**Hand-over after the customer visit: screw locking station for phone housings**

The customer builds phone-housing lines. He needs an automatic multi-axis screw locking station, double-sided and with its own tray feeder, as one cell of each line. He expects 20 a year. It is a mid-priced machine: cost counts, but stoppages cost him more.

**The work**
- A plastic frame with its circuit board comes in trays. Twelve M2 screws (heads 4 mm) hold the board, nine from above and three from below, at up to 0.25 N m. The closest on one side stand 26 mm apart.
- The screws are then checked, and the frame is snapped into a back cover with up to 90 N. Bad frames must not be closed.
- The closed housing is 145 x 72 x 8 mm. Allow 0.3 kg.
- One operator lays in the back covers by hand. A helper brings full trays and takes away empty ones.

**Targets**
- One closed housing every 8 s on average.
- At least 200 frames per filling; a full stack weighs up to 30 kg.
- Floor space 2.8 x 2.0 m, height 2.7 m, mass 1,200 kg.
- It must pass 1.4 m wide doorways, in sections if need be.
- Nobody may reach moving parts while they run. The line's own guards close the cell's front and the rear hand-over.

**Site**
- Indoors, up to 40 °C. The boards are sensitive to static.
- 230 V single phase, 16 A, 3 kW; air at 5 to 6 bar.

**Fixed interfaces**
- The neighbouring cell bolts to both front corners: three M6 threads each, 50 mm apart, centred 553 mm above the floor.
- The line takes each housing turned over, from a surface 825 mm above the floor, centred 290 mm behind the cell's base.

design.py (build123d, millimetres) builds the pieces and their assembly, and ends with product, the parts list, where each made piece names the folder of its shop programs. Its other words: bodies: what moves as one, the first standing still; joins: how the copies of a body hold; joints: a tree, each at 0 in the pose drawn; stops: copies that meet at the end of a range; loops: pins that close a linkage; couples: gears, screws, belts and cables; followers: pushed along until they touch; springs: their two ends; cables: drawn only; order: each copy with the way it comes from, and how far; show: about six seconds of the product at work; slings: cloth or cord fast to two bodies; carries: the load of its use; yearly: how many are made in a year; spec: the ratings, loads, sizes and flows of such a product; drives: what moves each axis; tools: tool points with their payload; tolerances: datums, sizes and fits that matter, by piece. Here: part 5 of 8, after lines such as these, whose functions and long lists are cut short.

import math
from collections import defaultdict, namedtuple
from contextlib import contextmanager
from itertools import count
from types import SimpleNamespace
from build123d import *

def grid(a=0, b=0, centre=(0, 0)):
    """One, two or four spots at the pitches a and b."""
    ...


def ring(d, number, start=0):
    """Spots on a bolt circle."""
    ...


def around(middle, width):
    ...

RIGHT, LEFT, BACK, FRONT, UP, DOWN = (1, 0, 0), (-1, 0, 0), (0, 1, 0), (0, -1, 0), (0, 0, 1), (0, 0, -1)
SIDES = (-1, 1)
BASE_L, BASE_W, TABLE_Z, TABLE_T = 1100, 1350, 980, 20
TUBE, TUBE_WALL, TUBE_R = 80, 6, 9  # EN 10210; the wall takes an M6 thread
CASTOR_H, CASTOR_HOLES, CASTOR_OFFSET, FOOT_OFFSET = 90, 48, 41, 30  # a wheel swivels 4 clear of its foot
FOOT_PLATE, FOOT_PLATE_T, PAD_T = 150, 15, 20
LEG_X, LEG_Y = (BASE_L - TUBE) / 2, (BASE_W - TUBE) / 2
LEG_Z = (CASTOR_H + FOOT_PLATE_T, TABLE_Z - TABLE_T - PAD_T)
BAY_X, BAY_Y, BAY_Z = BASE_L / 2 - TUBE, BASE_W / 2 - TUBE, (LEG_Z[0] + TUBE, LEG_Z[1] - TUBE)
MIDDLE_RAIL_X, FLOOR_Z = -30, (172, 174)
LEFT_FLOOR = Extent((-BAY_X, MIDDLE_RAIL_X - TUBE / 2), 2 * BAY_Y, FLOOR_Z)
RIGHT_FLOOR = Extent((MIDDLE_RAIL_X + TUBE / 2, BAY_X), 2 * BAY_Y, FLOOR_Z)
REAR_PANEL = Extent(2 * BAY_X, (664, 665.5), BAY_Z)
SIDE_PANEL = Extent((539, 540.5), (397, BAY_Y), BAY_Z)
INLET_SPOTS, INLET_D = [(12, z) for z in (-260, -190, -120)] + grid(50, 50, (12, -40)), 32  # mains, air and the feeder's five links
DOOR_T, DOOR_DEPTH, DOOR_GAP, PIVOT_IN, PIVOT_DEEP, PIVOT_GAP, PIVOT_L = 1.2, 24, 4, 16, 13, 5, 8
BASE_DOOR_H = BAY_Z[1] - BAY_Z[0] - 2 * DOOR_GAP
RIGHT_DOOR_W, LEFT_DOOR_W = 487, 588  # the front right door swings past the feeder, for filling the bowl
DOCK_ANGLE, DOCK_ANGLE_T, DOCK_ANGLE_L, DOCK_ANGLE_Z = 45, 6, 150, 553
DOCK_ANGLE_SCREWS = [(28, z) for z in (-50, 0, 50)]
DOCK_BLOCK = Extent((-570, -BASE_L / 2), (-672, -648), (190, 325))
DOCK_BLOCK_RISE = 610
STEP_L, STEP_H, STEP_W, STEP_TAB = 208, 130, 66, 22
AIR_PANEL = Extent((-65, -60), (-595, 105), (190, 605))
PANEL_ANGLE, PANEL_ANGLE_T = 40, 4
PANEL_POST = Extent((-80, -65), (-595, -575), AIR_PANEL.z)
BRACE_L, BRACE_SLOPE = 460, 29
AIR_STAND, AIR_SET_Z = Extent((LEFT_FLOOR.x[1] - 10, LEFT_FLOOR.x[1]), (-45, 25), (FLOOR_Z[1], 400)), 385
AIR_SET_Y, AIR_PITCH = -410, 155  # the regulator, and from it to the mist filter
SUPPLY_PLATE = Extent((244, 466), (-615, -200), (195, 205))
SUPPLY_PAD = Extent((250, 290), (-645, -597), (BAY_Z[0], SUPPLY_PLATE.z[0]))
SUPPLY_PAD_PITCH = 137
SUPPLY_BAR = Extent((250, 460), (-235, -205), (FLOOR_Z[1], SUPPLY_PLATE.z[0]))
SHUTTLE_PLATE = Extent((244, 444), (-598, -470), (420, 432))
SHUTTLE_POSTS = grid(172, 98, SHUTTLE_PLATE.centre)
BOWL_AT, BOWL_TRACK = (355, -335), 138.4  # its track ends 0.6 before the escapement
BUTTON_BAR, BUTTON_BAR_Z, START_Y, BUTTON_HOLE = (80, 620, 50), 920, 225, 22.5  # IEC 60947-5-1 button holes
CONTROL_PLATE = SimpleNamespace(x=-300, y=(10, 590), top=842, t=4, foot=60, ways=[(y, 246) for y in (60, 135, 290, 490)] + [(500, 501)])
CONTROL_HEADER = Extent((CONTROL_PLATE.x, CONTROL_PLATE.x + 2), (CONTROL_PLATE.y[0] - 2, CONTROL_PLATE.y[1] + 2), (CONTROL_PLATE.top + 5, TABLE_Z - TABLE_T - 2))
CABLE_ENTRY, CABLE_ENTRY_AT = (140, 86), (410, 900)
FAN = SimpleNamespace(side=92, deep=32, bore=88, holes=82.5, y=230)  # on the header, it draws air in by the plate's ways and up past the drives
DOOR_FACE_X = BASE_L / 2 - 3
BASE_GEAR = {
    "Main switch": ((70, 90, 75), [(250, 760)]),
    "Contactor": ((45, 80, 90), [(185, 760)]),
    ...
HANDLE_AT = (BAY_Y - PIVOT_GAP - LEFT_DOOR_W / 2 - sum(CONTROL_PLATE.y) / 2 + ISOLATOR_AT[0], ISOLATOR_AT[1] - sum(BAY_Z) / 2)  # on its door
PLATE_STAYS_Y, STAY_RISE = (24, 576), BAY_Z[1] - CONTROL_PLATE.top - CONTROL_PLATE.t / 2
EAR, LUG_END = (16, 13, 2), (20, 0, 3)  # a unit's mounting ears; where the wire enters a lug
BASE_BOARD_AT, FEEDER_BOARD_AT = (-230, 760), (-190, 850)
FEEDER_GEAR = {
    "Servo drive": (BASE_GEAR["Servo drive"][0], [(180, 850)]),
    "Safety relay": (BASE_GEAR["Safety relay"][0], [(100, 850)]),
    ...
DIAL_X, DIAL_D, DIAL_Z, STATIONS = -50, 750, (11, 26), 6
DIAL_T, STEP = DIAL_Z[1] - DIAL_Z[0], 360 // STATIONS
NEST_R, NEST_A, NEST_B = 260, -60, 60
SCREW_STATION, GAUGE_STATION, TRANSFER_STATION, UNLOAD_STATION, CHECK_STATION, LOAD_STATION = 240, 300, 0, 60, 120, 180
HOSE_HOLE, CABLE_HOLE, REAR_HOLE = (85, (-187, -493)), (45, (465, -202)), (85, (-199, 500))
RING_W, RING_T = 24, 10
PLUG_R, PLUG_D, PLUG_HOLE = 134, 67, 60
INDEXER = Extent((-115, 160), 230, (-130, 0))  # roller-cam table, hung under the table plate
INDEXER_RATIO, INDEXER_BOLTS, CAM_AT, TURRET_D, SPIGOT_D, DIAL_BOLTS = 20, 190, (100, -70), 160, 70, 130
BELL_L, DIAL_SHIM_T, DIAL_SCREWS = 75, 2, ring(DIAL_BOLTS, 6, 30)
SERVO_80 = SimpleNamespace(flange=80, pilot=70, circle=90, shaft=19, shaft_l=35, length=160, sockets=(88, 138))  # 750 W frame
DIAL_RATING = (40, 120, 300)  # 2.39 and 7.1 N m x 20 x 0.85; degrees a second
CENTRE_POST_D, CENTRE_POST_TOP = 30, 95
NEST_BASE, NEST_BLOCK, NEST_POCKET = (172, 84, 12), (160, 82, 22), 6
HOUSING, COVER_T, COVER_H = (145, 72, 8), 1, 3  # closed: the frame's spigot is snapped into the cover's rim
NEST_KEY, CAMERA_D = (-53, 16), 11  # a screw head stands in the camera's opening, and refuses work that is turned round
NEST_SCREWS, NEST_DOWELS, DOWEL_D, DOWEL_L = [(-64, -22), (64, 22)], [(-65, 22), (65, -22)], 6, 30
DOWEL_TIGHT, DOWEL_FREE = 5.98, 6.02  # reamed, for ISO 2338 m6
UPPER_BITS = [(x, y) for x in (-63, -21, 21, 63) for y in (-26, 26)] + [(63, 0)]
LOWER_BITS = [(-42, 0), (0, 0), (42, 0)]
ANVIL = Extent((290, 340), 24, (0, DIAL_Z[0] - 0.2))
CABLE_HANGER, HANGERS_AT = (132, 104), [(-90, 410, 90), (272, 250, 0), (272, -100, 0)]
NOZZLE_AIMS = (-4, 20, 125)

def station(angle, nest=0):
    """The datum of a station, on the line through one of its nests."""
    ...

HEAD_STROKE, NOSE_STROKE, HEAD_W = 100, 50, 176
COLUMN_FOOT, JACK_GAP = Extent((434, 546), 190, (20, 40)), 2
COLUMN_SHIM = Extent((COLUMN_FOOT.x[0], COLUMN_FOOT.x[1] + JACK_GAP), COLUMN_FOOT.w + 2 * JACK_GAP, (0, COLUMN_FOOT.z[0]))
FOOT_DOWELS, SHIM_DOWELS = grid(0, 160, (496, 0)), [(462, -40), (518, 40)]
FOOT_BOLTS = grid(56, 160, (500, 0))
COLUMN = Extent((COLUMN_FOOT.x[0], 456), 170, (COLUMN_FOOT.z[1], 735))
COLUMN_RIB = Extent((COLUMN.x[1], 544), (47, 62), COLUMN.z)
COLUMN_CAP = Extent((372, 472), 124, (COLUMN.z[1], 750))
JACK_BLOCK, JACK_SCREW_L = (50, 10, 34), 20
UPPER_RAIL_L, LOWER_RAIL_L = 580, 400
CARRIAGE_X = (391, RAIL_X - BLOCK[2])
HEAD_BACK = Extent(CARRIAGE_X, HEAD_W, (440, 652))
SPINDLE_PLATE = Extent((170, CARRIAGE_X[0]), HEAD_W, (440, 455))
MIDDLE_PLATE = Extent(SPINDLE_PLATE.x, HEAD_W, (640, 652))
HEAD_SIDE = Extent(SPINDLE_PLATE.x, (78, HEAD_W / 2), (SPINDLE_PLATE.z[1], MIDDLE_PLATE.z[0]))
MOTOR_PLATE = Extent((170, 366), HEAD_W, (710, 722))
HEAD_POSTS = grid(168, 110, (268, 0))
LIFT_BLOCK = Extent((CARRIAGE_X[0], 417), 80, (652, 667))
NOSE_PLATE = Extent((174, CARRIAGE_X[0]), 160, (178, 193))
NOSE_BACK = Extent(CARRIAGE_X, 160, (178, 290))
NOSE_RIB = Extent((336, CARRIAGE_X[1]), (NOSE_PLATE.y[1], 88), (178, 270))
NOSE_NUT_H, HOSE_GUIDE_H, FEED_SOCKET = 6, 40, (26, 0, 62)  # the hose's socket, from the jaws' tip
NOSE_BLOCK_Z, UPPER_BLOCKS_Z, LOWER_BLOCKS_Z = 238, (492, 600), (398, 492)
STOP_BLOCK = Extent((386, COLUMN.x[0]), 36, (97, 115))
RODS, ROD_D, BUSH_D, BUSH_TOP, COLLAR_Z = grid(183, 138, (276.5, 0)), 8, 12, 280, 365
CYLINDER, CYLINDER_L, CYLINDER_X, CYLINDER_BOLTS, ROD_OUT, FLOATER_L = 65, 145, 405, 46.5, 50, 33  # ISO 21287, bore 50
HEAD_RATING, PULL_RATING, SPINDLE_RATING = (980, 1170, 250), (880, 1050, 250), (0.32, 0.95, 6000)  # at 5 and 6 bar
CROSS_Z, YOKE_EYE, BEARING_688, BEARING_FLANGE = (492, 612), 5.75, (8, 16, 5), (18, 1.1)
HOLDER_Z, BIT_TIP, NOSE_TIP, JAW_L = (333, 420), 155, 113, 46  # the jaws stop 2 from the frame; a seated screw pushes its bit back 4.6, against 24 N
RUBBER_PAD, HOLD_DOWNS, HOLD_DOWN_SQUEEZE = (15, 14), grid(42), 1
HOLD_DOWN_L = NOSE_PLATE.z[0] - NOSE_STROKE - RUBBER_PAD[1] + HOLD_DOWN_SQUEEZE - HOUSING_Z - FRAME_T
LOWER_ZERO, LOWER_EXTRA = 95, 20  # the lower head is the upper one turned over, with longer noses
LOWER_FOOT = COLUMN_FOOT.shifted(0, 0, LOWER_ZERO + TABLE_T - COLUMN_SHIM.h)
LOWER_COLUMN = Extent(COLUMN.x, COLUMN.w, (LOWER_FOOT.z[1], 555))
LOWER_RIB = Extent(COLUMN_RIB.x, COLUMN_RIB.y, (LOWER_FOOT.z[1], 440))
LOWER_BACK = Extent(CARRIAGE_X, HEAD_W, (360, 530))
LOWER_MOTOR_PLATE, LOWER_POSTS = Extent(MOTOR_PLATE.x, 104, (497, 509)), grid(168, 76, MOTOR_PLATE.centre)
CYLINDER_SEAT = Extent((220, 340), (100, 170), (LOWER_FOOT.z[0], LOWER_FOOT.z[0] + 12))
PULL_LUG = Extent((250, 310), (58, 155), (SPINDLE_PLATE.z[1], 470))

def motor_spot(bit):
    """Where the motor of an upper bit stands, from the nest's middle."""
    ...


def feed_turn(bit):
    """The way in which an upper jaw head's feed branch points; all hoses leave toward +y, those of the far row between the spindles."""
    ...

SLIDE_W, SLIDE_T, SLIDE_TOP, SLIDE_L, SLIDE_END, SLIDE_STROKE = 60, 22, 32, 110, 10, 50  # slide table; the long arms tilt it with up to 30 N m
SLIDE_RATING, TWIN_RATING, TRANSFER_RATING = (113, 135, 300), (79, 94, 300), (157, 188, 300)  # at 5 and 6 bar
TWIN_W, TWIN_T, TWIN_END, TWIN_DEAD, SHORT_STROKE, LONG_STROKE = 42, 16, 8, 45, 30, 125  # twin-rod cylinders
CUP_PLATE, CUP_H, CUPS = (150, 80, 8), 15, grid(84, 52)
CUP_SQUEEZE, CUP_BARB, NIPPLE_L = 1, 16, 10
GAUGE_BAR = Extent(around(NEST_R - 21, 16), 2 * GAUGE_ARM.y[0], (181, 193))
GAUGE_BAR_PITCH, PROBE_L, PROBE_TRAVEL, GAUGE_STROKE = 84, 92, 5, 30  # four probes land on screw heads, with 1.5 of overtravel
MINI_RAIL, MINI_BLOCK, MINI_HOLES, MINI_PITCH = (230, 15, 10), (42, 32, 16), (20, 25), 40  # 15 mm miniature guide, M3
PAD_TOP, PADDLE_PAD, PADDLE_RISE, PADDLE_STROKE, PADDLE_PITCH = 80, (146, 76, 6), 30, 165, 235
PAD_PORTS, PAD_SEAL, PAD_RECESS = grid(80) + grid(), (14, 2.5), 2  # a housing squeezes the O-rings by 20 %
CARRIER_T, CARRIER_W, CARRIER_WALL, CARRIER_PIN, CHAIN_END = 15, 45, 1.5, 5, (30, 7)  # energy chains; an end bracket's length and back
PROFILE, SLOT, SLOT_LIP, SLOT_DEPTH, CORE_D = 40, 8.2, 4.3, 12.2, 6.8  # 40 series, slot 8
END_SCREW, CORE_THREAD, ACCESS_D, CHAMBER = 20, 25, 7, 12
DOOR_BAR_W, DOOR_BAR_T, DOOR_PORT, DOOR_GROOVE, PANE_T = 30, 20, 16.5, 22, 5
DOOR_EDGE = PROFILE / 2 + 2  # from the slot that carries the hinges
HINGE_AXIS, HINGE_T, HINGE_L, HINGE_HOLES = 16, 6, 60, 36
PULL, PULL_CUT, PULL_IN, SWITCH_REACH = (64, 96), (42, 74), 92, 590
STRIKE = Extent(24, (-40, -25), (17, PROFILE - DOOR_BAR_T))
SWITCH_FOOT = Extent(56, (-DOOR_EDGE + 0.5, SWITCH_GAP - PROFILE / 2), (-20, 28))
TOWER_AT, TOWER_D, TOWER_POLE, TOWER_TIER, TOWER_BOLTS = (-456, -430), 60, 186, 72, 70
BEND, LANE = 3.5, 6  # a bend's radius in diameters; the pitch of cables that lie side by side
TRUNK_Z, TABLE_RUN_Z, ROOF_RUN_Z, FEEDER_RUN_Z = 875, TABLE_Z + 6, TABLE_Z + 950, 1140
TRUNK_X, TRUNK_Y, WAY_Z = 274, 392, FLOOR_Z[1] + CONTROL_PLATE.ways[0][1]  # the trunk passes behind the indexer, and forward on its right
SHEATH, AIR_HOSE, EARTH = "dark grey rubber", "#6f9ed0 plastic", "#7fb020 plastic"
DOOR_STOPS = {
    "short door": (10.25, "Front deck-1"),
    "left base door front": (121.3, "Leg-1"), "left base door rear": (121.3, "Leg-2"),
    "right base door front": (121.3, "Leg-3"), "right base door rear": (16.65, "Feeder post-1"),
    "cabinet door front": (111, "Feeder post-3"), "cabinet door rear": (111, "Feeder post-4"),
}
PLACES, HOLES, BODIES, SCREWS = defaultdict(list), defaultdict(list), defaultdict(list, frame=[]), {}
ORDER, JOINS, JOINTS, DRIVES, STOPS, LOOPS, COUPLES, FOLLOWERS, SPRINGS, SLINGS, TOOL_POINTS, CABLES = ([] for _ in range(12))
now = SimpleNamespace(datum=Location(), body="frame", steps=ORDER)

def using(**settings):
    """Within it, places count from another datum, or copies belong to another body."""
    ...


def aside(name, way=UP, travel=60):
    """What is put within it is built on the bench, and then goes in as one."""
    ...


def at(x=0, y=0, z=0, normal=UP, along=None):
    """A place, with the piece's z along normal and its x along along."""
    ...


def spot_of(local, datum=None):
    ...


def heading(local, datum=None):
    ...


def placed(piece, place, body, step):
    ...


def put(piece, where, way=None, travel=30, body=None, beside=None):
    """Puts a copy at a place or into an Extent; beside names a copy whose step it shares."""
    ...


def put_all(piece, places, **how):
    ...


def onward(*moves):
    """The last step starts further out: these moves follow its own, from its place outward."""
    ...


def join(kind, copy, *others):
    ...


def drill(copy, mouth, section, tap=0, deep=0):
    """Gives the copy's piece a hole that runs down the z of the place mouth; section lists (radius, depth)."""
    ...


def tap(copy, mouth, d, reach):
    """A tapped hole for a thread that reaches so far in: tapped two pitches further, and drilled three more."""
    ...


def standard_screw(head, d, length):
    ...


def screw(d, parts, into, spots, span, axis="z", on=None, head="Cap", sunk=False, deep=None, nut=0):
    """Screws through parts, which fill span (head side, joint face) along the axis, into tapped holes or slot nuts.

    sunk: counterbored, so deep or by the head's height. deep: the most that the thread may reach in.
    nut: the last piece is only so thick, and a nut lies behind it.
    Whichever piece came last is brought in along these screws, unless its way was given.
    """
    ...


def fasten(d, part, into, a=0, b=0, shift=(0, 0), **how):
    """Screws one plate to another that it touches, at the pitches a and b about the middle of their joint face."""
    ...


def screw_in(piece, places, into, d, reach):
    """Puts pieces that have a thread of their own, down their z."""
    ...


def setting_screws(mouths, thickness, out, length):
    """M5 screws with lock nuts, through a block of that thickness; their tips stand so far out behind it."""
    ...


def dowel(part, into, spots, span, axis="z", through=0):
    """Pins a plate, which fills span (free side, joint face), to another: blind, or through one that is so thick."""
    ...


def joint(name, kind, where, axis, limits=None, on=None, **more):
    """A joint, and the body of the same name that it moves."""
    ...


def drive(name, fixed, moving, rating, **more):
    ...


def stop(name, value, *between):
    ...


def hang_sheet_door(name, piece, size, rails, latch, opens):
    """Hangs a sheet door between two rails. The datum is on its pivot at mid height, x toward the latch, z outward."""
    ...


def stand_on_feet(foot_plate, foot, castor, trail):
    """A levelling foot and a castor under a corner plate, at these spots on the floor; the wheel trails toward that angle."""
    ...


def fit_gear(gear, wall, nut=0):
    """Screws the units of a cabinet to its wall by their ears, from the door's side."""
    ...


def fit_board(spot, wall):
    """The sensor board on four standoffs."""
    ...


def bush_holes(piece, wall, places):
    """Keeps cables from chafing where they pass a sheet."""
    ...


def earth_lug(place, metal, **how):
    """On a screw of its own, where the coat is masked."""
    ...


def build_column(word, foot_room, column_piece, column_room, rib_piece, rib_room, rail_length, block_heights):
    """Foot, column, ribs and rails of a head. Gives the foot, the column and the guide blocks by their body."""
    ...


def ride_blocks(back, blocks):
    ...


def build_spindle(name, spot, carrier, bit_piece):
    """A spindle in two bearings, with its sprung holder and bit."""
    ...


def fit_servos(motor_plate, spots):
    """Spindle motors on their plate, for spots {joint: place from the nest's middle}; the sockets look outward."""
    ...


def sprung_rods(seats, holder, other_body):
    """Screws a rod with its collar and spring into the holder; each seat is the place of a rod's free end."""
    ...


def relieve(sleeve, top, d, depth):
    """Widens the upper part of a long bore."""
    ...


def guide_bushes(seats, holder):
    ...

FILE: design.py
def build_nose(word, plate_piece, bits, extra, carrier):
    """The nose plate with its jaws, on four sprung rods. Above they slide in the nose plate; below, clear of the table, in the spindle plate."""
    head, nose, low = f"{word} head", f"{word} nose", NOSE_PLATE.z[0]
    if word == "upper":
        seats = [at(*spot, low) for spot in RODS]
        rods = sprung_rods(seats, carrier, nose)
    else:
        seats = [at(*spot, SPINDLE_PLATE.z[1], DOWN) for spot in RODS]
        bushes = guide_bushes(seats, carrier)
    with using(body=nose), aside(nose + " plate", DOWN, 130):
        nose_plate, nose_back = put(plate_piece, NOSE_PLATE), put("Nose back", NOSE_BACK)
        fasten(5, nose_back, nose_plate, 110, sunk=True)
        dowel(nose_back, nose_plate, grid(70, 0, (0, NOSE_PLATE.cz)), CARRIAGE_X[::-1], "x")
        turns = [Rot(0, 0, feed_turn(bit) if word == "upper" else -90) for bit in bits]
        over_sockets = [Pos(NEST_R + x, y, NOSE_PLATE.z[1]) * turn * Pos(FEED_SOCKET[0], 0) for (x, y), turn in zip(bits, turns)]
        screw_in("Hose guide", over_sockets, nose_plate, 10, NOSE_PLATE.h)
        if word == "upper":
            bushes = guide_bushes(seats, nose_plate)
            for post in screw_in("Hold-down post", [at(NEST_R + x, y, low, DOWN) for x, y in HOLD_DOWNS], nose_plate, 6, NOSE_PLATE.h):
                screw_in("Rubber pad", [post.room * Pos(0, 0, HOLD_DOWN_L)], post, 6, 8)
            for side in SIDES:
                gusset = put("Nose rib", NOSE_RIB.side(side))
                fasten(4, gusset, nose_plate, shift=(-14, 0))
                fasten(4, gusset, nose_back, shift=(0, 36))
        else:
            rods = sprung_rods(seats, nose_plate, head)
        sleeves = put_all(f"{word.title()} nose", [Pos(NEST_R + x, y, low) for x, y in bits], way=DOWN)
        put_all("Nose nut", [Pos(NEST_R + x, y, NOSE_PLATE.z[1]) for x, y in bits], way=UP)
        jaw_heads[word] = put_all("Jaw head", [Pos(NEST_R + x, y, NOSE_TIP - extra) * turn for (x, y), turn in zip(bits, turns)], way=DOWN)
        for sleeve, jaw_head in zip(sleeves, jaw_heads[word]):
            tap(nose_plate, sleeve.place * Pos(0, 0, NOSE_PLATE.h), 12, NOSE_PLATE.h)
            relieve(sleeve, NOSE_PLATE.h + NOSE_NUT_H, 6, 10 + extra)
            join("clamp", jaw_head, sleeve)
    for seat, rod in zip(seats, rods):
        washer = put("Rod washer", seat * Pos(0, 0, -2), body=rod.body)
        screw(4, washer, rod, grid(), (-2, 0), on=rod.place, head="Button", deep=7)
    stop(nose, 0, bushes[-1], washer)
    return nose_back


def head_joints(word):
    joint(f"{word} head", "slide", (COLUMN.x[0], 0, SPINDLE_PLATE.z[0]), DOWN, (0, HEAD_STROKE))
    joint(f"{word} nose", "slide", (*RODS[0], BUSH_TOP), UP, (0, HEAD_STROKE - NOSE_STROKE), on=f"{word} head")


def slide_table(name, place, carrier, thickness, stroke=SLIDE_STROKE):
    """A slide table with its back on a plate of that thickness; it stands on the place, and runs down."""
    joint(name, "slide", place.position, DOWN, (0, stroke))
    body = put("Slide body", place)
    runner = put("Slide table", place, body=name, beside=body)
    slide_tops[name] = on(body, 0, SLIDE_T / 2, SLIDE_L)
    screw(5, carrier, body, [(0, 25), (0, 95)], (-thickness, 0), "y", on=body.place, sunk=True, deep=11.5)
    drive(name, body, runner, SLIDE_RATING)
    return runner


def twin_cylinder(name, word, stroke, place, seat, out=0):
    """A twin-rod cylinder that lies on its seat and pushes along the place's x, drawn so far out."""
    joint(name, "slide", place.position, heading(RIGHT, place), (-out, stroke - out))
    body = put(f"{word} cylinder", place)
    rods = put(f"{word} rods", place * Pos(out, 0, 0), body=name, beside=body)
    screw(4, body, seat, [(-24, 0), (-stroke - 33, 0)], (TWIN_T, 0), on=body.place, sunk=8)
    drive(name, body, rods, TWIN_RATING)
    return rods


def height_probe(place, bar):
    probe, = screw_in("Height probe", [place], bar, 8, GAUGE_BAR.h)
    name = joint(f"probe {len(PLACES['Height probe'])}", "slide", place.position, UP, (0, PROBE_TRAVEL))
    stylus = put("Probe stylus", place, body=name, beside=probe)
    for value in (0, PROBE_TRAVEL):
        stop(name, value, stylus, probe)
    FOLLOWERS.append({"joint": name, "between": [stylus, work[GAUGE_STATION]], "toward": -1})


def mini_guide(piece, length, place, seat, block_at, body):
    """A miniature rail along the place's x, screwed at every hole; its block then slides on over the near end."""
    rail = put(piece, place)
    screw(3, rail, seat, [(x, 0) for x in range(15, length, MINI_PITCH)], (MINI_RAIL[2], 0), on=rail.place, sunk=4.5)
    return put("Mini block", place * Pos(block_at, 0, 0), heading(LEFT, place), block_at + MINI_BLOCK[0] / 2, body)


def cup_plate(place):
    with aside(f"cup plate {len(PLACES['Cup plate']) + 1}", DOWN, 20):
        holder = cup_plates[now.body] = put("Cup plate", place, UP)
        stems = screw_in("Cup stem", [place * at(*spot, 0, DOWN) for spot in CUPS], holder, 5, CUP_PLATE[2])
        cups = [put("Suction cup", stem.room, beside=stem) for stem in stems]
        stems[0].step["travel"] = CUP_BARB + 2
    TOOL_POINTS.append({"on": cups[0], "at": spot_of((0, 0, -CUP_H), holder.place), "payload_kg": 0.3})
    return holder


def vacuum_pad(place, carrier):
    holder = put("Vacuum pad", place)
    screw(4, holder, carrier, grid(0, 32), (PADDLE_PAD[2], 0), on=holder.place, head="Flat", deep=4)
    for spot in PAD_PORTS:
        tap(holder, holder.place * at(*spot, 0, DOWN), 5, 4)
    seats = [place * Pos(*spot, PADDLE_PAD[2] - PAD_RECESS + PAD_SEAL[1] / 2) for spot in PAD_PORTS]
    join("press", holder, *put_all("Pad seal", seats, travel=5))
    return holder


def stand(word, foot_room, upright_room, d=5):
    """An upright on its foot."""
    foot, upright = put(f"{word} foot", foot_room), put(f"{word} upright", upright_room)
    fasten(d, foot, upright, *((0, upright_room.w - 24) if upright_room.w > upright_room.l else (upright_room.l - 20, 0)), sunk=True, deep=2.5 * d)
    return foot, upright


def back_rib(piece, room, foot, upright):
    gusset = put(piece, room, RIGHT)
    fasten(5, foot, gusset, sunk=True, deep=12)
    fasten(5, upright, gusset, 0, 24, (0, 40 - room.h / 2), sunk=True)


def lay_carrier(piece, size, place, holders, way=UP):
    """An energy chain with a bracket on each end, which rides on that end's holder."""
    sleeve = put(piece, place, way, 90)
    spots = [Pos(x - sum(size.x) / 2, end - size.crown, 0) * Rot(0, 90 + 90 * side, 0) for side, x, end in zip(SIDES, size.x, size.ends)]
    chain_ends = [put("Carrier end", place * spot, body=holder.body, beside=sleeve) for spot, holder in zip(spots, holders)]
    join("snap", sleeve, *chain_ends)
    if holders[0].body != holders[1].body:
        SLINGS.append([sleeve, holders[0].body, holders[1].body])
    return chain_ends


def screw_chain_end(parts, chain_end, grip):
    screw(4, parts, chain_end, grid(0, 22, (-CHAIN_END[0] / 2, 0)), (-grip, 0), "x", on=chain_end.place, head="Cap" if grip > 2 else "Button", deep=CHAIN_END[1] - 0.5)


def profile(piece, place, length, way=UP, travel=50, posts=(None, None), cells=1):
    """Puts a profile with its slot nuts. Each end that meets a post has an M8 screw, whose head slides down the post's slot."""
    bench = []
    with using(steps=bench):
        bar = put(piece, place, UP)
    bar.bench, bar.nuts = bench, {"put": [], "from": heading(UP, bar.place), "travel": length}
    name = standard_screw("Button", 8, END_SCREW)
    for post, z, out in zip(posts, (0, length), (DOWN, UP)):
        if post:
            bench.append({"put": [], "from": heading(out, bar.place), "travel": END_SCREW})
            for core in grid(PROFILE * (cells - 1)):
                mouth = bar.place * at(*core, z, out)
                placed(name, mouth * Pos(0, 0, SLOT_LIP), bar.body, bench[-1])
                tap(bar, mouth, 8, CORE_THREAD)
                across = 2 * abs((mouth.inverse() * post.place).position.Z)
                drill(post, mouth * Pos(0, 0, across), [(ACCESS_D / 2, 0), (ACCESS_D / 2, across)])
    now.steps += [{"group": bar, "steps": bench}, {"put": ["@" + bar], "from": heading(way), "travel": travel}]
    return bar


def screw_core(part, bar, spots, span, axis="z", sunk=SLOT_DEPTH, head="Cap"):
    """Screws through a part into the cores of a profile that ends on it; in a rail the heads lie on the floor of the far slot."""
    nuts, bar.nuts = bar.nuts, None
    screw(8, part, bar, spots, span, axis, head=head, sunk=sunk, deep=18 if part.nuts else 27 if sunk else 23)
    bar.nuts = nuts


def framed_door(name, door, pane_piece, post, lintel, opens=180, meets=None):
    """Builds and hangs a door. The datum is on the post's slot at the door's mid height, x toward the pull, z outward."""
    upward, middle = heading(BACK)[2], DOOR_EDGE + door.width / 2
    joint(name, "hinge", (HINGE_AXIS, 0, HINGE_T), FRONT, (0, opens))
    seat = at(min(door.width - 30, SWITCH_REACH), upward * (door.height / 2 + DOOR_EDGE), -PROFILE, UP, (upward, 0, 0))
    if not lintel.startswith("Guard"):
        switch = put("Door switch", seat, DOWN)
        onward((0, -upward * 90, 0))
        screw(5, switch, lintel, grid(), (-6, 0), on=switch.place, head="Button")
        onward((0, 0, -10), (0, -upward * 90, 0))
    else:  # the roof fills the rail's inner slot, so this one hangs from the lower
        switch = put("Guard switch", seat)
        screw(5, switch, lintel, grid(40, 0, (0, PROFILE / 2)), SWITCH_FOOT.y, "y", on=switch.place, head="Flat")
    with using(body=name), aside(name + " leaf", travel=120):
        pane = put(pane_piece, Pos(middle, 0, -DOOR_BAR_T / 2), UP)
        pane.bench = now.steps
        stiles = [put(door.stile, at(middle + s * door.width / 2, 0, -DOOR_BAR_T / 2, (0, s, 0), (-s, 0, 0)), (s, 0, 0)) for s in SIDES]
        for s in SIDES:
            rail = put(door.rail, at(middle, s * door.height / 2, -DOOR_BAR_T / 2, (-s, 0, 0), (0, -s, 0)), (0, s, 0))
            mouths = [at(x, s * door.height / 2, -DOOR_BAR_T / 2, (0, s, 0)) for x in around(middle, door.width - 2 * DOOR_PORT)]
            put_all("Corner screw", [mouth * Pos(0, 0, -6) for mouth in mouths], way=(0, s, 0), travel=35)
            for mouth in mouths:
                drill(rail, now.datum * mouth, [(4.5, 0), (4.5, 6), (2.25, 6), (2.25, DOOR_BAR_W)])
            if s == upward:
                strike = put("Door strike", seat)
                screw(4, strike, rail, [STRIKE.centre[:2]], STRIKE.z, on=strike.place, head="Flat", deep=7)
        join("snap", put("Door pull", Pos(DOOR_EDGE + door.width - PULL_IN, 0, (PANE_T - DOOR_BAR_T) / 2), UP), pane)
    for y in around(0, door.hinges):
        leaf = put("Hinge leaf", Pos(HINGE_AXIS, y, 0), UP)
        flap = put("Hinge flap", Pos(HINGE_AXIS, y, 0), body=name, beside=leaf)
        screw(5, leaf, post, grid(0, HINGE_HOLES, (0, y)), (HINGE_T, 0), head="Flat")
        screw(5, flap, stiles[0], grid(0, HINGE_HOLES, (2 * HINGE_AXIS, y)), (HINGE_T, 0), head="Flat")
    stop(name, 0, strike, switch)
    stop(name, opens, *((stiles[1], meets) if meets else (flap, leaf)))
    return pane


def tower_light(place, deck, thickness, screws=4):
    pole = put("Tower pole", place)
    for k, piece in enumerate(("Green tier", "Yellow tier", "Red tier")):
        put(piece, place * Pos(0, 0, TOWER_POLE + k * TOWER_TIER), beside=pole)
    screw(5, pole, deck, ring(TOWER_BOLTS, screws, 90), (4, 0), on=pole.place, deep=thickness + 10, nut=thickness)
    onward((0, 0, -100))
    return pole


def touchscreen(piece, place, panel):
    case = put(piece, place, heading(UP, place), 40)
    put("Screen glass", place, beside=case)
    join("snap", case, panel)


def route(*corners, shift=(0, 0, 0)):
    """A corner is a point, or a dict of the coordinates that change; a name moves on to that body. Gives points and names, shifted."""
    way, last = [], None
    for corner in corners:
        if not isinstance(corner, str):
            last = Vector([corner.get(k, v) for k, v in zip("xyz", last)] if isinstance(corner, dict) else corner)
        way.append(corner if isinstance(corner, str) else last + Vector(shift))
    return way


def cable(d, *corners, finish=SHEATH, radius=0):
    """A cable along a route, with rounded corners."""
    body, stops = "frame", []
    for corner in route(*corners):
        if isinstance(corner, str):
            body = corner
        else:
            stops.append((body, corner))
    runs = [(b - a).normalized() for (_, a), (_, b) in zip(stops, stops[1:])]
    through = [(*stops[0], runs[0])]
    for (body, spot), before, after in zip(stops[1:], runs, runs[1:]):
        leg = (radius or BEND * d) * math.tan(math.radians(before.get_angle(after)) / 2) + 0.5
        through += [(body, spot - before * leg, before), (body, spot + after * leg, after)]
    through.append((*stops[-1], runs[-1]))
    CABLES.append({"d": d, "finish": finish, "through": [[body, [round(v, 2) for v in spot], [round(v, 4) for v in way]] for body, spot, way in through]})


def on(copy, x=0, y=0, z=0):
    """A point of a copy, from its piece's own origin."""
    piece, _, number = copy.rpartition("-")
    return spot_of((x, y, z), PLACES[piece][int(number) - 1])


def port(unit, side=1, across=0, out=25):
    """A terminal on the upper (1) or lower (-1) face of a control unit."""
    (_, high, _), _ = {**BASE_GEAR, **FEEDER_GEAR}[unit.rpartition("-")[0]]
    return on(unit, across, side * high / 2, out)


def above(spot, z):
    return (*tuple(spot)[:2], z)


def jumper(d, start, end, z):
    """A link between two units, by way of that height."""
    cable(d, start, dict(z=z), above(end, z), end)


def lane(hole, k, pitch=LANE, shift=(0, 0)):
    """The k-th of nine places in a hole of the table."""
    return (hole[1][0] + shift[0] + pitch * (k // 3 - 1), hole[1][1] + shift[1] + pitch * (k % 3 - 1))


def from_controls(start, z):
    """From a unit's terminal up to that height, and out through the cable entry."""
    if abs(start[1] - CABLE_ENTRY_AT[0]) < CABLE_ENTRY[0] / 2 - 10:
        return [start, dict(z=z), dict(x=-200)]
    return [start, dict(z=z), dict(y=TRUNK_Y + LANE * (len(CABLES) % 7)), dict(x=-200)]


def under_table(start, spot, z):
    """From a unit's terminal up to the trunk, and along it to a spot."""
    way = from_controls(start, z)[:-1]
    if spot[1] > TRUNK_Y:
        return way + [dict(x=-270), above(spot, z)]
    return way + [dict(x=TRUNK_X + LANE * (len(CABLES) % 7)), dict(y=spot[1]), dict(x=spot[0])]


def from_valves():
    """From the next free port of the valve terminal through the control plate, sixteen lines to a way."""
    way, place = divmod(next(valve_ports), 16)
    row, file = divmod(place, 4)
    return [port("Valve terminal-1", 1, 9 * (file - 1.5) - 75 * way, 28 + 9 * row), dict(z=WAY_Z + 9 * (row - 1.5))]


def air_line(d, way, finish=SHEATH):
    """From the valve terminal to the hole in the table at which the way begins."""
    x, y, _ = way[0]
    under = [dict(x=-255), (x, y, 540)] if y > TRUNK_Y else [dict(x=250 - 9 * (len(CABLES) % 4)), dict(z=TRUNK_Z + 40), dict(y=y), dict(x=x)]
    cable(d, *from_valves(), *under, *way[1:], finish=finish)


def onto_nipple(nipple):
    """The last hose goes on in a free arc, and ends on this nipple."""
    CABLES[-1]["through"].append([nipple.body, on(nipple, z=NIPPLE_L), heading(DOWN, nipple.place)])


def in_hole(hole, i, j):
    """A bundle's place in a hole of the table."""
    return (hole[1][0] + 9 * i, hole[1][1] + 9 * j, TABLE_Z)


def from_terminals(across, rise=0):
    """From the terminal strip up to a way through the control plate."""
    return [port("Terminal strip-1", 1, across, 18 + rise), dict(z=WAY_Z + rise)]


def into_lug(lug, z, lead=20):
    """Comes by way of that height, and enters a lug's barrel."""
    before = on(lug, LUG_END[0] + lead, *LUG_END[1:])
    return [above(before, z), before, on(lug, *LUG_END)]


# ---------------------------------------------------------------- Layout: welded base (MIG fillets; sheets are stitched)
legs, base_rails, foot_plates, table_pads = {}, {}, {}, []
LEVELS = {"low": LEG_Z[0] + TUBE / 2, "high": LEG_Z[1] - TUBE / 2}
for sx in SIDES:
    for sy in SIDES:
        corner = (sx * (BASE_L - FOOT_PLATE) / 2, sy * (BASE_W - FOOT_PLATE) / 2)
        foot_plates[corner] = put("Foot plate", Pos(*corner, CASTOR_H) * Rot(0, 0, 45 * (sy - sx)))
        legs[sx, sy] = put("Leg", Pos(sx * LEG_X, sy * LEG_Y, LEG_Z[0]))
        join("weld", legs[sx, sy], foot_plates[corner])
for level, z in LEVELS.items():
    for side in SIDES:
        base_rails["y", side, level] = put("Cross rail", at(-BAY_X, side * LEG_Y, z, RIGHT), (0, side, 0), TUBE)
        join("weld", base_rails["y", side, level], legs[-1, side], legs[1, side])
        base_rails["x", side, level] = put("Side rail", at(side * LEG_X, -BAY_Y, z, BACK), (side, 0, 0), TUBE)
        join("weld", base_rails["x", side, level], legs[side, -1], legs[side, 1])
front_rail = base_rails["y", -1, "low"]
middle_rail = put("Side rail", at(MIDDLE_RAIL_X, -BAY_Y, LEVELS["low"], BACK), UP, TUBE)
join("weld", middle_rail, front_rail, base_rails["y", 1, "low"])
for sx, sy in [(sx, sy) for sx in (-1, 0, 1) for sy in (-1, 0, 1) if sx or sy]:
    table_pads.append(put("Table pad", Pos(sx * LEG_X, sy * LEG_Y, LEG_Z[1]), UP))
    join("weld", table_pads[-1], legs[sx, sy] if sx and sy else base_rails["x" if sx else "y", sx or sy, "high"])
left_floor = put("Left floor", LEFT_FLOOR, UP)
join("weld", left_floor, middle_rail, base_rails["x", -1, "low"])
right_floor = put("Right floor", RIGHT_FLOOR, UP)
join("weld", right_floor, middle_rail, base_rails["x", 1, "low"])
supply_bar = put("Supply bar", SUPPLY_BAR, UP)
join("weld", supply_bar, right_floor)
join("weld", put("Rear panel", REAR_PANEL, BACK), legs[-1, 1], legs[1, 1])
side_panel = put("Side panel", SIDE_PANEL, RIGHT)
join("weld", side_panel, legs[1, 1], base_rails["x", 1, "low"], base_rails["x", 1, "high"])
air_stands = {y: put("Air stand", AIR_STAND.shifted(0, AIR_SET_Y + y, 0), UP) for y in (0, AIR_PITCH)}
for air_stand in air_stands.values():
    join("weld", air_stand, left_floor, middle_rail)
control_walls = put_all("Control wall", [Pos(0, y, 0) for y in around(CONTROL_HEADER.cy, CONTROL_HEADER.w + CONTROL_HEADER.l)], way=RIGHT, travel=60)
for control_wall in control_walls:
    join("weld", control_wall, left_floor, base_rails["x", -1, "high"])
control_header = put("Control header", CONTROL_HEADER, RIGHT)
join("weld", control_header, *control_walls)
join("snap", put("Cable entry", at(CONTROL_HEADER.x[1], *CABLE_ENTRY_AT, RIGHT), RIGHT, 10), control_header)
fan = put("Cabinet fan", at(CONTROL_HEADER.x[1], FAN.y, CONTROL_HEADER.cz, RIGHT, BACK), RIGHT)
screw(5, control_header, fan, grid(FAN.holes, FAN.holes), (-CONTROL_HEADER.l, 0), on=fan.place, head="Button", deep=8)
for y, z in INLET_SPOTS:
    join("snap", put("Grommet", at(SIDE_PANEL.x[1], SIDE_PANEL.cy + y, SIDE_PANEL.cz + z, RIGHT), RIGHT), side_panel)
for foot_plate in foot_plates.values():
    spots = [spot_of((offset, offset, 0), foot_plate.place)[:2] for offset in (-FOOT_OFFSET, CASTOR_OFFSET)]
    stand_on_feet(foot_plate, *spots, foot_plate.place.orientation.Z)
for side in SIDES:
    with using(datum=at(side * BASE_L / 2, -BASE_W / 2, DOCK_ANGLE_Z, (0, 0, side), (side, 0, 0))):
        dock_angle = put("Dock angle", Pos())
        screw(6, dock_angle, legs[side, -1], DOCK_ANGLE_SCREWS, (DOCK_ANGLE_T, 0), "x", head="Button", deep=7)
        line_angle = put("Dock angle", Rot(0, 0, -90))  # the next cell of the line is bolted to its free leg
        screw(6, line_angle, dock_angle, DOCK_ANGLE_SCREWS, (-DOCK_ANGLE_T, 0), "y", head="Button", deep=7)
for x in (-117, 195):  # these take the covers of the line
    tap(front_rail, Pos(x, -643, BAY_Z[0]), 5, TUBE_WALL)
for z in (680, 705):
    tap(legs[1, -1], at(BASE_L / 2, -650, z, RIGHT), 5, TUBE_WALL)
for rise in (0, DOCK_BLOCK_RISE):
    room = DOCK_BLOCK.shifted(0, 0, rise)
    screw(6, put("Dock block", room), legs[-1, -1], grid(0, 100, (room.cy, room.cz)), room.x, "x", sunk=True, deep=7)
with using(datum=Pos(-BAY_X, -LEG_Y, BAY_Z[0])):
    step_bracket = put("Step bracket", Pos())
    screw(5, step_bracket, front_rail, grid(0, 40, (STEP_L + 14, 0)), (2, 0), head="Button", deep=8)
    screw(5, step_bracket, legs[-1, -1], grid(40, 0, (0, STEP_H + 14)), (2, 0), "x", head="Button", deep=8)


# ---------------------------------------------------------------- Layout: controls
base_lug = earth_lug(at(MIDDLE_RAIL_X, 250, BAY_Z[0], UP, BACK), middle_rail)
with aside("control plate", RIGHT, 150):
    control_plate = put("Control plate", Pos(CONTROL_PLATE.x, CONTROL_PLATE.y[1], FLOOR_Z[1]) * Rot(0, 0, 180), UP)
    bush_holes("Plate bush 60", control_plate, [control_plate.room * at(0, *spot, RIGHT) for spot in CONTROL_PLATE.ways])
    with using(datum=at(CONTROL_PLATE.x, sum(CONTROL_PLATE.y) / 2, 0, LEFT, FRONT)):
        fit_gear(BASE_GEAR, control_plate)
        fit_board(BASE_BOARD_AT, control_plate)
        plate_lug = earth_lug(at(175, 225, 0, UP, BACK), control_plate)
onward((0, 0, 22), (90, 0, 0), (0, 0, 800))
screw(5, control_plate, left_floor, [(-45, y) for y in (20, 290, 560)], (CONTROL_PLATE.t, 0), on=control_plate.place, deep=12, nut=LEFT_FLOOR.h)
for y in PLATE_STAYS_Y:
    with using(datum=Pos(CONTROL_PLATE.x, y, CONTROL_PLATE.top + CONTROL_PLATE.t / 2)):
        stay = put("Plate stay", Pos(), LEFT, 290)
        screw(4, stay, control_plate, [(26, 0)], (2, 0), head="Button", deep=6)
        screw(5, stay, base_rails["x", -1, "high"], [(-192, 0)], (STAY_RISE - 2, STAY_RISE), head="Button", deep=8)
        onward((60, math.copysign(40, sum(CONTROL_PLATE.y) / 2 - y), 0))
button_bar = put("Button bar", Pos(-BASE_L / 2, 0, BUTTON_BAR_Z - 8))
screw(5, button_bar, base_rails["x", -1, "high"], grid(560, 0, (0, 11)), (-2, 0), "x", on=button_bar.place, head="Button", deep=8)
for y, piece in ((-START_Y, "Start button"), (0, "Stop button"), (START_Y, "Start button")):
    join("snap", put(piece, button_bar.room * Pos(-BUTTON_BAR[0] / 2, y, 0), UP, 45), button_bar)


# ---------------------------------------------------------------- Layout: air preparation, base doors and screw supply
# Air preparation, behind a clear panel. The air flows rearward: shut-off, filter-regulator, mist filter, pressure switch, dump valve.
air_unit = put("Air unit", at(AIR_STAND.x[0], AIR_SET_Y, AIR_SET_Z, LEFT, FRONT))
for y, air_stand in air_stands.items():
    screw(5, air_stand, air_unit, grid(50, 0, (-AIR_STAND.cy - y, -12)), (-AIR_STAND.l, 0), on=air_unit.place, head="Flat", deep=8)
panel_angle = put("Panel angle", at(AIR_PANEL.x[1], AIR_PANEL.cy, BAY_Z[0], FRONT))
screw(5, panel_angle, middle_rail, grid(0, 600, (24, 0)), (PANEL_ANGLE_T, 0), "y", on=panel_angle.place, head="Button", deep=6)
air_panel = put("Air panel", AIR_PANEL, UP, 220)
screw(5, air_panel, panel_angle, [(AIR_PANEL.cy + y, BAY_Z[0] + 24) for y in (-300, -100, 100, 300)], AIR_PANEL.x, "x", head="Button", deep=5)
fasten(5, air_panel, put("Panel post", PANEL_POST), 0, 280, head="Button")
brace = put("Panel brace", at(AIR_PANEL.x[1], AIR_PANEL.y[0] + 5, AIR_PANEL.z[1] - 10, RIGHT) * Rot(0, 0, -BRACE_SLOPE) * Pos(BRACE_L / 2, 0, 0))
screw(5, air_panel, brace, grid(BRACE_L - 180), (-AIR_PANEL.l, 0), on=brace.place, head="Button", deep=5)

# Base doors
for side, piece, width, ends in ((-1, "Left base door", LEFT_DOOR_W, (-BAY_Y, BAY_Y)), (1, "Right base door", RIGHT_DOOR_W, (-BAY_Y, SIDE_PANEL.y[0] - 5))):
    x, rails = side * (DOOR_FACE_X - PIVOT_DEEP), [base_rails["x", side, level] for level in LEVELS]
    catch = put("Door catch", at(x - side * (DOOR_DEPTH - PIVOT_DEEP), sum(ends) / 2, BAY_Z[0], UP, (0, side, 0)), (side, 0, 0), 60)
    screw(5, catch, rails[0], [(0, 22)], (4, 0), on=catch.place, head="Button", deep=6)
    onward((0, 0, 30))
    for toward, y, word in zip((1, -1), ends, ("front", "rear")):
        name = f"{piece.lower()} {word}"
        opens, meets = DOOR_STOPS[name]
        with using(datum=at(x, y + toward * (PIVOT_IN + PIVOT_GAP), sum(BAY_Z) / 2, (side, 0, 0), (0, toward, 0))):
            live = name == "left base door rear"
            door = hang_sheet_door(name, "Control door" if live else piece, (width, BASE_DOOR_H), rails, "Cabinet latch" if live else "Flush latch", opens)
            if live:
                join("snap", put("Isolator handle", door.room * Pos(*HANDLE_AT), UP, body=name), door)
        stop(name, 0, door, catch)
        stop(name, opens, door, meets)

# Screw supply: a bowl feeds an escapement, which blows one screw down each hose
supply_pads = [put("Supply pad", SUPPLY_PAD.shifted(x, 0, 0), UP) for x in (0, SUPPLY_PAD_PITCH)]
for supply_pad in supply_pads:
    screw(5, supply_pad, front_rail, [(supply_pad.room.cx, SUPPLY_PAD.y[0] + 14)], SUPPLY_PAD.z[::-1], head="Flat", deep=6)
with aside("screw supply"):
    supply_plate = put("Supply plate", SUPPLY_PLATE, UP)
    shuttle_posts = put_all("Shuttle post", [Pos(*spot, SUPPLY_PLATE.z[1]) for spot in SHUTTLE_POSTS])
    shuttle_plate = put("Shuttle plate", SHUTTLE_PLATE)
    for spot, post in zip(SHUTTLE_POSTS, shuttle_posts):
        screw(6, supply_plate, post, [spot], SUPPLY_PLATE.z)
        screw(8, shuttle_plate, post, [spot], SHUTTLE_PLATE.z[::-1], head="Flat", deep=14)
    bowl = put("Bowl feeder", Pos(*BOWL_AT, SUPPLY_PLATE.z[1]) * Rot(0, 0, 180))
    screw(6, supply_plate, bowl, ring(120, 3), (-SUPPLY_PLATE.h, 0), on=bowl.place)
for supply_pad in supply_pads:
    fasten(6, supply_plate, supply_pad)
fasten(6, supply_plate, supply_bar, 180, deep=15)
distributor = put("Screw distributor", Pos(SHUTTLE_PLATE.cx, SHUTTLE_PLATE.cy, SHUTTLE_PLATE.z[1]))
screw(5, distributor, shuttle_plate, grid(96), (8, 0), on=distributor.place)


# ---------------------------------------------------------------- Layout: table, indexer, dial and nests
# The table is built up on trestles, with the dial and both heads, and then lifted onto the base.
now.steps = table_steps = []
table = put("Table plate", Pos(0, 0, TABLE_Z), UP)

for spot in [(HOSE_HOLE[1][0] + u, HOSE_HOLE[1][1] + v) for u, v in ring(124, 4)] + grid(0, 104, CABLE_HOLE[1]):  # for brush plates
    tap(table, Pos(*spot, TABLE_Z), 4, 6)
with using(datum=Pos(0, 0, TABLE_Z - TABLE_T)):
    for d, spot in (HOSE_HOLE, CABLE_HOLE, REAR_HOLE):
        join("press", put(f"Hole liner {d}", at(*spot, 0, DOWN), DOWN), table)
    for x, y, turn in HANGERS_AT:
        hanger = put("Cable hanger", Pos(x, y) * Rot(0, 0, turn))
        screw(5, hanger, table, grid(CABLE_HANGER[0] + 28), (-2, 0), on=hanger.place, head="Button", deep=8)
    table_lug = earth_lug(at(-238, 380, 0, DOWN, FRONT), table)
with using(datum=station(0) * Pos(0, 0, -TABLE_T)):
    joint("dial", "hinge", (0, 0, 0), UP)
    cam_place = at(CAM_AT[0], 0, CAM_AT[1], BACK)
    joint("dial cam", "hinge", cam_place.position, BACK)
    with aside("indexer", DOWN):
        indexer = put("Indexer housing", Pos())
        turret = put("Indexer turret", Pos(), body="dial", beside=indexer)
        cam = put("Indexer cam", cam_place, body="dial cam", beside=indexer)
        cam_coupling = put("Servo coupling", cam_place * Pos(0, 0, 123), BACK, 70, "dial cam")
        motor_place = cam_place * Pos(0, 0, INDEXER.y[1] + BELL_L) * Rot(0, 0, 90)
        dial_servo = put("Braked servo", motor_place, BACK, 40)
        dial_rotor = put("Braked rotor", motor_place, body="dial cam", beside=dial_servo)
        join("clamp", cam_coupling, cam, dial_rotor)
        screw(6, dial_servo, indexer, ring(SERVO_80.circle, 4, 45), (SERVO_80.length, 0), on=dial_servo.place, sunk=SERVO_80.length - 8)
    screw(10, table, indexer, grid(INDEXER_BOLTS, INDEXER_BOLTS), (TABLE_T, 0), head="Flat", deep=16)
    drive("dial", dial_servo, dial_rotor, DIAL_RATING, brake=True)
    COUPLES.append({"follows": "dial cam", "drive": "dial", "ratio": INDEXER_RATIO, "between": [cam, turret], "unit": True})
with using(datum=station(SCREW_STATION)):
    screw(5, put("Anvil", ANVIL), table, grid(28, 0, ANVIL.centre), ANVIL.z[::-1], sunk=True)
with using(datum=station(0)):
    screw(6, put("Dial ring", Pos()), table, ring(DIAL_D - RING_W, 6, 30), (RING_T, 0), head="Flat", deep=10)
    turret_top, drive_pin = DIAL_Z[0] - DIAL_SHIM_T, Pos(DIAL_BOLTS / 2, 0)
    join("press", put("Dowel", drive_pin * Pos(0, 0, turret_top - DOWEL_L / 2), body="dial"), turret)
    drill(turret, now.datum * drive_pin * Pos(0, 0, turret_top), [(DOWEL_TIGHT / 2, 0), (DOWEL_TIGHT / 2, DOWEL_L / 2)])
    put("Dial shim", Pos(0, 0, turret_top), body="dial")
    dial = put("Dial", Pos(0, 0, DIAL_Z[0]), body="dial")
    screw(8, dial, turret, DIAL_SCREWS, (DIAL_Z[1], turret_top), sunk=True, deep=22)
    join("snap", dial, *put_all("Dial plug", [Pos(*spot, DIAL_Z[1]) for spot in ring(2 * PLUG_R, STATIONS)], body="dial"))
work = {}  # the board frames, by their station
for angle in range(0, 360, STEP):
    for offset in (NEST_A, NEST_B):
        with using(datum=station(angle, offset) * Pos(NEST_R, 0, DIAL_Z[1]), body="dial"):
            dowels = put_all("Dowel", [Pos(*spot, -10) for spot in NEST_DOWELS])
            join("press", dial, *dowels)
            nest_base, high = put("Nest base", Pos(), UP), NEST_BASE[2] + NEST_BLOCK[2]
            nest = put("Nest", Pos(0, 0, NEST_BASE[2]), UP)
            for spot in NEST_DOWELS:
                drill(dial, now.datum * Pos(*spot), [(DOWEL_TIGHT / 2, 0), (DOWEL_TIGHT / 2, DIAL_T)])
                for layer in (nest_base, nest):
                    drill(layer, now.datum * Pos(*spot, high - NEST_POCKET), [(DOWEL_FREE / 2, 0), (DOWEL_FREE / 2, high - NEST_POCKET)])
            drill(nest_base, now.datum * at(NEST_BASE[0] / 2 + 4, 0, NEST_BASE[2] / 2, RIGHT), [(3.1, 0), (3.1, 13), (0, 14.9)])  # takes the lock pin
            screw(5, [nest, nest_base], dial, NEST_SCREWS, (high - NEST_POCKET, 0), sunk=True, deep=13)
            screw_in("Ball plunger", [at(NEST_BLOCK[0] / 2, 14, high - 3.7, RIGHT)], nest, 4, 7)
            screw_in(standard_screw("Cap", 4, 12), [Pos(*NEST_KEY, high - NEST_POCKET)], nest, 4, NEST_BLOCK[2] - NEST_POCKET)
            seat, closed = nest, (angle, offset) == (UNLOAD_STATION, NEST_B)
            if closed or (angle, offset) == (LOAD_STATION, NEST_B):
                seat = put("Back cover", Pos(0, 0, high - NEST_POCKET))
                join("rests", seat, nest)
            if closed or offset == NEST_A:
                work[angle] = put("Board frame", Pos(0, 0, high - NEST_POCKET + COVER_T * closed))
                join("rests", work[angle], seat)
with using(datum=station(0)):
    under = -TABLE_T - INDEXER.h
    with aside("centre post", DOWN, 270):
        post_flange, centre_post = put("Post flange", Pos(0, 0, under - 6)), put("Centre post", Pos(0, 0, under - 12))
        join("weld", centre_post, post_flange)
        join("press", put("Hole liner 22", centre_post.room * at(normal=DOWN), DOWN), centre_post)
    screw(6, post_flange, indexer, ring(70, 4), (under - 6, under), deep=14)
    post_clamp = put("Post clamp", Pos(0, 0, CENTRE_POST_TOP), UP)
    join("clamp", post_clamp, centre_post)
    ioniser_plate = put("Ioniser plate", Pos(0, 0, CENTRE_POST_TOP) * Rot(0, 0, 45))
with using(datum=ioniser_plate.place):
    screw(5, ioniser_plate, post_clamp, grid(46), (6, 0))
    ionisers = put_all("Ioniser", [Pos(0, y, 6) for y in (-54, 54)])
    for ioniser in ionisers:
        screw(4, ioniser, ioniser_plate, grid(40, 0, (0, 0)), (26, 0), on=ioniser.place, sunk=16, deep=6)
with using(datum=station(0)):
    for aim, spot in zip(NOZZLE_AIMS, ((58, -37), (58, 4), (-8, 56))):
        screw_in("Air nozzle", [Pos(*spot, CENTRE_POST_TOP) * Rot(0, 0, aim) * Rot(180, 0, 0)], ioniser_plate, 8, 6)


# ---------------------------------------------------------------- Layout: upper head
rotors, spindle_servos, jaw_heads, slide_tops, cup_plates = {}, [], {}, {}, {}
UPPER = station(SCREW_STATION, NEST_A)
LOWER = UPPER * Pos(0, 0, LOWER_ZERO) * Rot(180, 0, 0)
with using(datum=UPPER):
    head_joints("upper")
    shim = put("Column shim", COLUMN_SHIM, UP)
    dowel(shim, table, SHIM_DOWELS, COLUMN_SHIM.z[::-1], through=TABLE_T)
    with aside("upper column"):
        foot, column, blocks = build_column("upper", COLUMN_FOOT, "Column", COLUMN, "Column rib", COLUMN_RIB, UPPER_RAIL_L, UPPER_BLOCKS_Z)
        stop_block = put("Stop block", STOP_BLOCK)
        fasten(6, column, stop_block, 20, sunk=True)
        buffer, = screw_in("Buffer", [Pos(NOSE_BACK.cx, 0, STOP_BLOCK.z[1])], stop_block, 6, 9)
    screw(8, [foot, shim], table, FOOT_BOLTS, (COLUMN_FOOT.z[1], 0), sunk=True, deep=14)
    for place in (Pos(COLUMN_SHIM.cx, COLUMN_SHIM.y[1] + 5, 19), Pos(COLUMN_SHIM.x[1] + 5, 0, 19) * Rot(0, 0, -90)):
        with using(datum=UPPER * place):
            jack = put("Jack block", Pos())
            screw(5, jack, shim, grid(20, 0, (0, -9)), (5, -5), "y")
            mouths = [at(x, 5, 10, BACK) for x in around(0, 34)]
            setting_screws(mouths, JACK_BLOCK[1], JACK_GAP, JACK_SCREW_L)
            for mouth in mouths:
                tap(jack, now.datum * mouth, 5, JACK_BLOCK[1])
    dowel(foot, shim, FOOT_DOWELS, COLUMN_FOOT.z[::-1], through=COLUMN_SHIM.h)
    with using(body="upper head"):
        with aside("upper head cage", LEFT):
            spindle_carrier, head_back = put("Spindle plate", SPINDLE_PLATE), put("Head back", HEAD_BACK)
            fasten(6, head_back, spindle_carrier, 110, sunk=True)
            dowel(head_back, spindle_carrier, grid(70, 0, (0, SPINDLE_PLATE.cz)), CARRIAGE_X[::-1], "x")
            drive_shafts = {}
            for k, bit in enumerate(UPPER_BITS, 1):
                name, (x, y), motor_y = f"upper spindle {k}", bit, motor_spot(bit)[1]
                low, high = Vector(NEST_R + x, y, CROSS_Z[0]), Vector(NEST_R + x, motor_y, CROSS_Z[1])
                if motor_y == y:
                    spindle = build_spindle(name, bit, spindle_carrier, "Upper bit")
                    hub = drive_shafts[name] = put("Jointed shaft", Pos(low), UP, body=name)
                else:  # a splayed motor turns its bit through both crosses
                    spindle = build_spindle(f"{name} bit", bit, spindle_carrier, "Upper bit")
                    lean = Rot(-math.degrees(math.atan2(motor_y - y, high.Z - low.Z)), 0, 0)
                    pin = heading(BACK, lean)
                    joint(name, "hinge", high, DOWN)
                    joint(f"{name} top cross", "hinge", high, RIGHT, on=name)
                    joint(f"{name} shaft", "hinge", high, pin, on=f"{name} top cross")
                    joint(f"{name} low cross", "hinge", low, pin, on=f"{name} shaft")
                    for side in SIDES:
                        LOOPS.append({"between": [f"{name} low cross", f"{name} bit"], "at": spot_of(low + Vector(side * YOKE_EYE, 0, 0)), "axis": heading(RIGHT)})
                    hub = put("Lower yoke", Pos(low), UP, body=f"{name} bit")
                    put("Joint cross", Pos(low) * lean, body=f"{name} low cross", beside=hub)
                    put("Cardan shaft", Pos(low) * lean, body=f"{name} shaft", beside=hub)
                    put("Joint cross", Pos(high) * lean, body=f"{name} top cross", beside=hub)
                    drive_shafts[name] = put("Upper yoke", Pos(high), body=name, beside=hub)
                join("clamp", hub, spindle)
            head_sides = put_all("Head side", [HEAD_SIDE.side(side) for side in SIDES], way=UP)
            middle_plate = put("Middle plate", MIDDLE_PLATE, UP, 60)
            for head_side in head_sides:
                fasten(5, spindle_carrier, head_side, HEAD_SIDE.l - 16, deep=20)
                fasten(5, middle_plate, head_side, HEAD_SIDE.l - 16)
            fasten(5, head_back, middle_plate, 110, sunk=True)
            lift_block = put("Lift block", LIFT_BLOCK)
            fasten(8, lift_block, head_back, 0, 56)
            screw_in("Floating joint", [Pos(CYLINDER_X, 0, LIFT_BLOCK.z[1])], lift_block, 10, 13)
            upper_motors = dict(zip(drive_shafts, map(motor_spot, UPPER_BITS)))
            for name, (x, y) in upper_motors.items():  # a bearing carries each stub between its upper cross and its bellows
                outer = put("Bearing 688 outer", at(NEST_R + x, y, MIDDLE_PLATE.z[1] + BEARING_FLANGE[1], DOWN), UP, 50)
                join("press", outer, middle_plate)
                join("glue", drive_shafts[name], put("Bearing 688 inner", outer.room, body=name, beside=outer))
            couplings = {name: put("Spindle coupling", Pos(NEST_R + x, y, MOTOR_PLATE.z[0] - 30), UP, body=name) for name, (x, y) in upper_motors.items()}
            posts = put_all("Head post", [Pos(*spot, MIDDLE_PLATE.z[1]) for spot in HEAD_POSTS], way=UP)
            with aside("upper motors"):
                motor_plate = put("Motor plate", MOTOR_PLATE, UP)
                upper_lug = earth_lug(Pos(MOTOR_PLATE.cx + 60, 78, MOTOR_PLATE.z[1]), motor_plate)
                fit_servos(motor_plate, upper_motors)
            for spot, post in zip(HEAD_POSTS, posts):
                screw(6, [motor_plate, post], middle_plate, [spot], (MOTOR_PLATE.z[1], MIDDLE_PLATE.z[1]), deep=MIDDLE_PLATE.h + 8)
            for name, clamp in couplings.items():
                join("clamp", clamp, drive_shafts[name], rotors[name])
            nose_back = build_nose("upper", "Nose plate", UPPER_BITS, 0, spindle_carrier)
    ride_blocks(head_back, blocks["upper head"])
    ride_blocks(nose_back, blocks["upper nose"])
    with aside("upper cylinder", travel=80):
        column_cap = put("Column cap", COLUMN_CAP)
        upper_cylinder = put("Head cylinder", Pos(CYLINDER_X, 0, COLUMN_CAP.z[1]), UP, 60)
        piston = put("Head piston", upper_cylinder.room, body="upper head", beside=upper_cylinder)
        screw(8, column_cap, upper_cylinder, grid(CYLINDER_BOLTS, CYLINDER_BOLTS, (CYLINDER_X, 0)), COLUMN_CAP.z, head="Flat", deep=14)
    fasten(8, column_cap, column, 0, 96)
    drive("upper head", upper_cylinder, piston, HEAD_RATING)
    FOLLOWERS.append({"joint": "upper nose", "between": [nose_back, buffer], "toward": -1})
    TOOL_POINTS.append({"on": "Upper bit-9", "at": spot_of((NEST_R + UPPER_BITS[-1][0], 0, BIT_TIP)), "payload_kg": 0.01})
    hose_bracket = put("Hose bracket", Pos(COLUMN.x[1], 66, 668))
    screw(5, hose_bracket, column, grid(0, 36, (10, 32)), (2, 0), "x", on=hose_bracket.place, head="Button", deep=8)

# ---------------------------------------------------------------- Layout: lower head
with using(datum=LOWER):
    head_joints("lower")
    buffer, = screw_in("Buffer", [Pos(NOSE_BACK.cx, 0, LOWER_FOOT.z[0])], table, 6, 9)
    with aside("lower head unit", travel=40):
        foot, column, blocks = build_column("lower", LOWER_FOOT, "Lower column", LOWER_COLUMN, "Lower rib", LOWER_RIB, LOWER_RAIL_L, LOWER_BLOCKS_Z)
        with using(body="lower head"), aside("lower head cage", LEFT):
            spindle_carrier, head_back = put("Lower spindle plate", SPINDLE_PLATE), put("Lower back", LOWER_BACK)
            fasten(6, head_back, spindle_carrier, 110, sunk=True)
            dowel(head_back, spindle_carrier, grid(70, 0, (0, SPINDLE_PLATE.cz)), CARRIAGE_X[::-1], "x")
            pull_lug = put("Pull lug", PULL_LUG)
            fasten(8, pull_lug, spindle_carrier, 36, deep=15)
            screw_in("Floating joint", [at(CYLINDER_SEAT.cx, CYLINDER_SEAT.cy, PULL_LUG.z[0], DOWN)], pull_lug, 10, 13)
            lower_motors, couplings = {f"lower spindle {k}": bit for k, bit in enumerate(LOWER_BITS, 1)}, {}
            for name, (x, y) in lower_motors.items():
                spindle = build_spindle(name, (x, y), spindle_carrier, "Lower bit")
                for z in (0, 5):
                    put("Bearing spacer", Pos(NEST_R + x, y, SPINDLE_PLATE.z[1] + z), UP, body=name)
                couplings[name] = put("Spindle coupling", Pos(NEST_R + x, y, SPINDLE_PLATE.z[1] + 10), UP, body=name)
                join("clamp", couplings[name], spindle)
            posts = put_all("Lower post", [Pos(*spot, SPINDLE_PLATE.z[1]) for spot in LOWER_POSTS], way=UP)
            with aside("lower motors"):
                motor_plate = put("Lower motor plate", LOWER_MOTOR_PLATE, UP)
                lower_lug = earth_lug(at(NEST_R + 21, -40, LOWER_MOTOR_PLATE.z[1], UP, FRONT), motor_plate)
                fit_servos(motor_plate, lower_motors)
            for spot, post in zip(LOWER_POSTS, posts):
                screw(6, [motor_plate, post], spindle_carrier, [spot], (LOWER_MOTOR_PLATE.z[1], SPINDLE_PLATE.z[1]), deep=SPINDLE_PLATE.h + 1)
            for name, clamp in couplings.items():
                join("clamp", clamp, rotors[name])
            nose_back = build_nose("lower", "Lower nose plate", LOWER_BITS, LOWER_EXTRA, spindle_carrier)
        ride_blocks(head_back, blocks["lower head"])
        ride_blocks(nose_back, blocks["lower nose"])
        with aside("lower cylinder", DOWN, 20):
            cylinder_seat = put("Cylinder seat", CYLINDER_SEAT)
            lower_cylinder = put("Head cylinder", at(CYLINDER_SEAT.cx, CYLINDER_SEAT.cy, CYLINDER_SEAT.z[1] + CYLINDER_L, DOWN))
            piston = put("Head piston", lower_cylinder.room * Pos(0, 0, -HEAD_STROKE), body="lower head", beside=lower_cylinder)
            screw(8, cylinder_seat, lower_cylinder, grid(CYLINDER_BOLTS, CYLINDER_BOLTS, CYLINDER_SEAT.centre), CYLINDER_SEAT.z, head="Flat", deep=14)
    screw(8, cylinder_seat, table, grid(96, 0, CYLINDER_SEAT.centre), CYLINDER_SEAT.z[::-1], deep=18)
    screw(8, foot, table, grid(56, 160, (484, 0))[2:] + grid(0, 50, (480, 0)), LOWER_FOOT.z[::-1], deep=12)
    dowel(foot, table, FOOT_DOWELS, LOWER_FOOT.z[::-1], through=TABLE_T)
    drive("lower head", lower_cylinder, piston, PULL_RATING)
    FOLLOWERS.append({"joint": "lower nose", "between": [nose_back, buffer], "toward": -1})
now.steps = ORDER
ORDER += [{"group": "table", "steps": table_steps}, {"put": ["@table"], "from": list(UP), "travel": 600}]
for table_pad in table_pads:
    screw(10, table, table_pad, grid(), (PAD_T + TABLE_T, PAD_T), on=table_pad.place, head="Flat", deep=16)
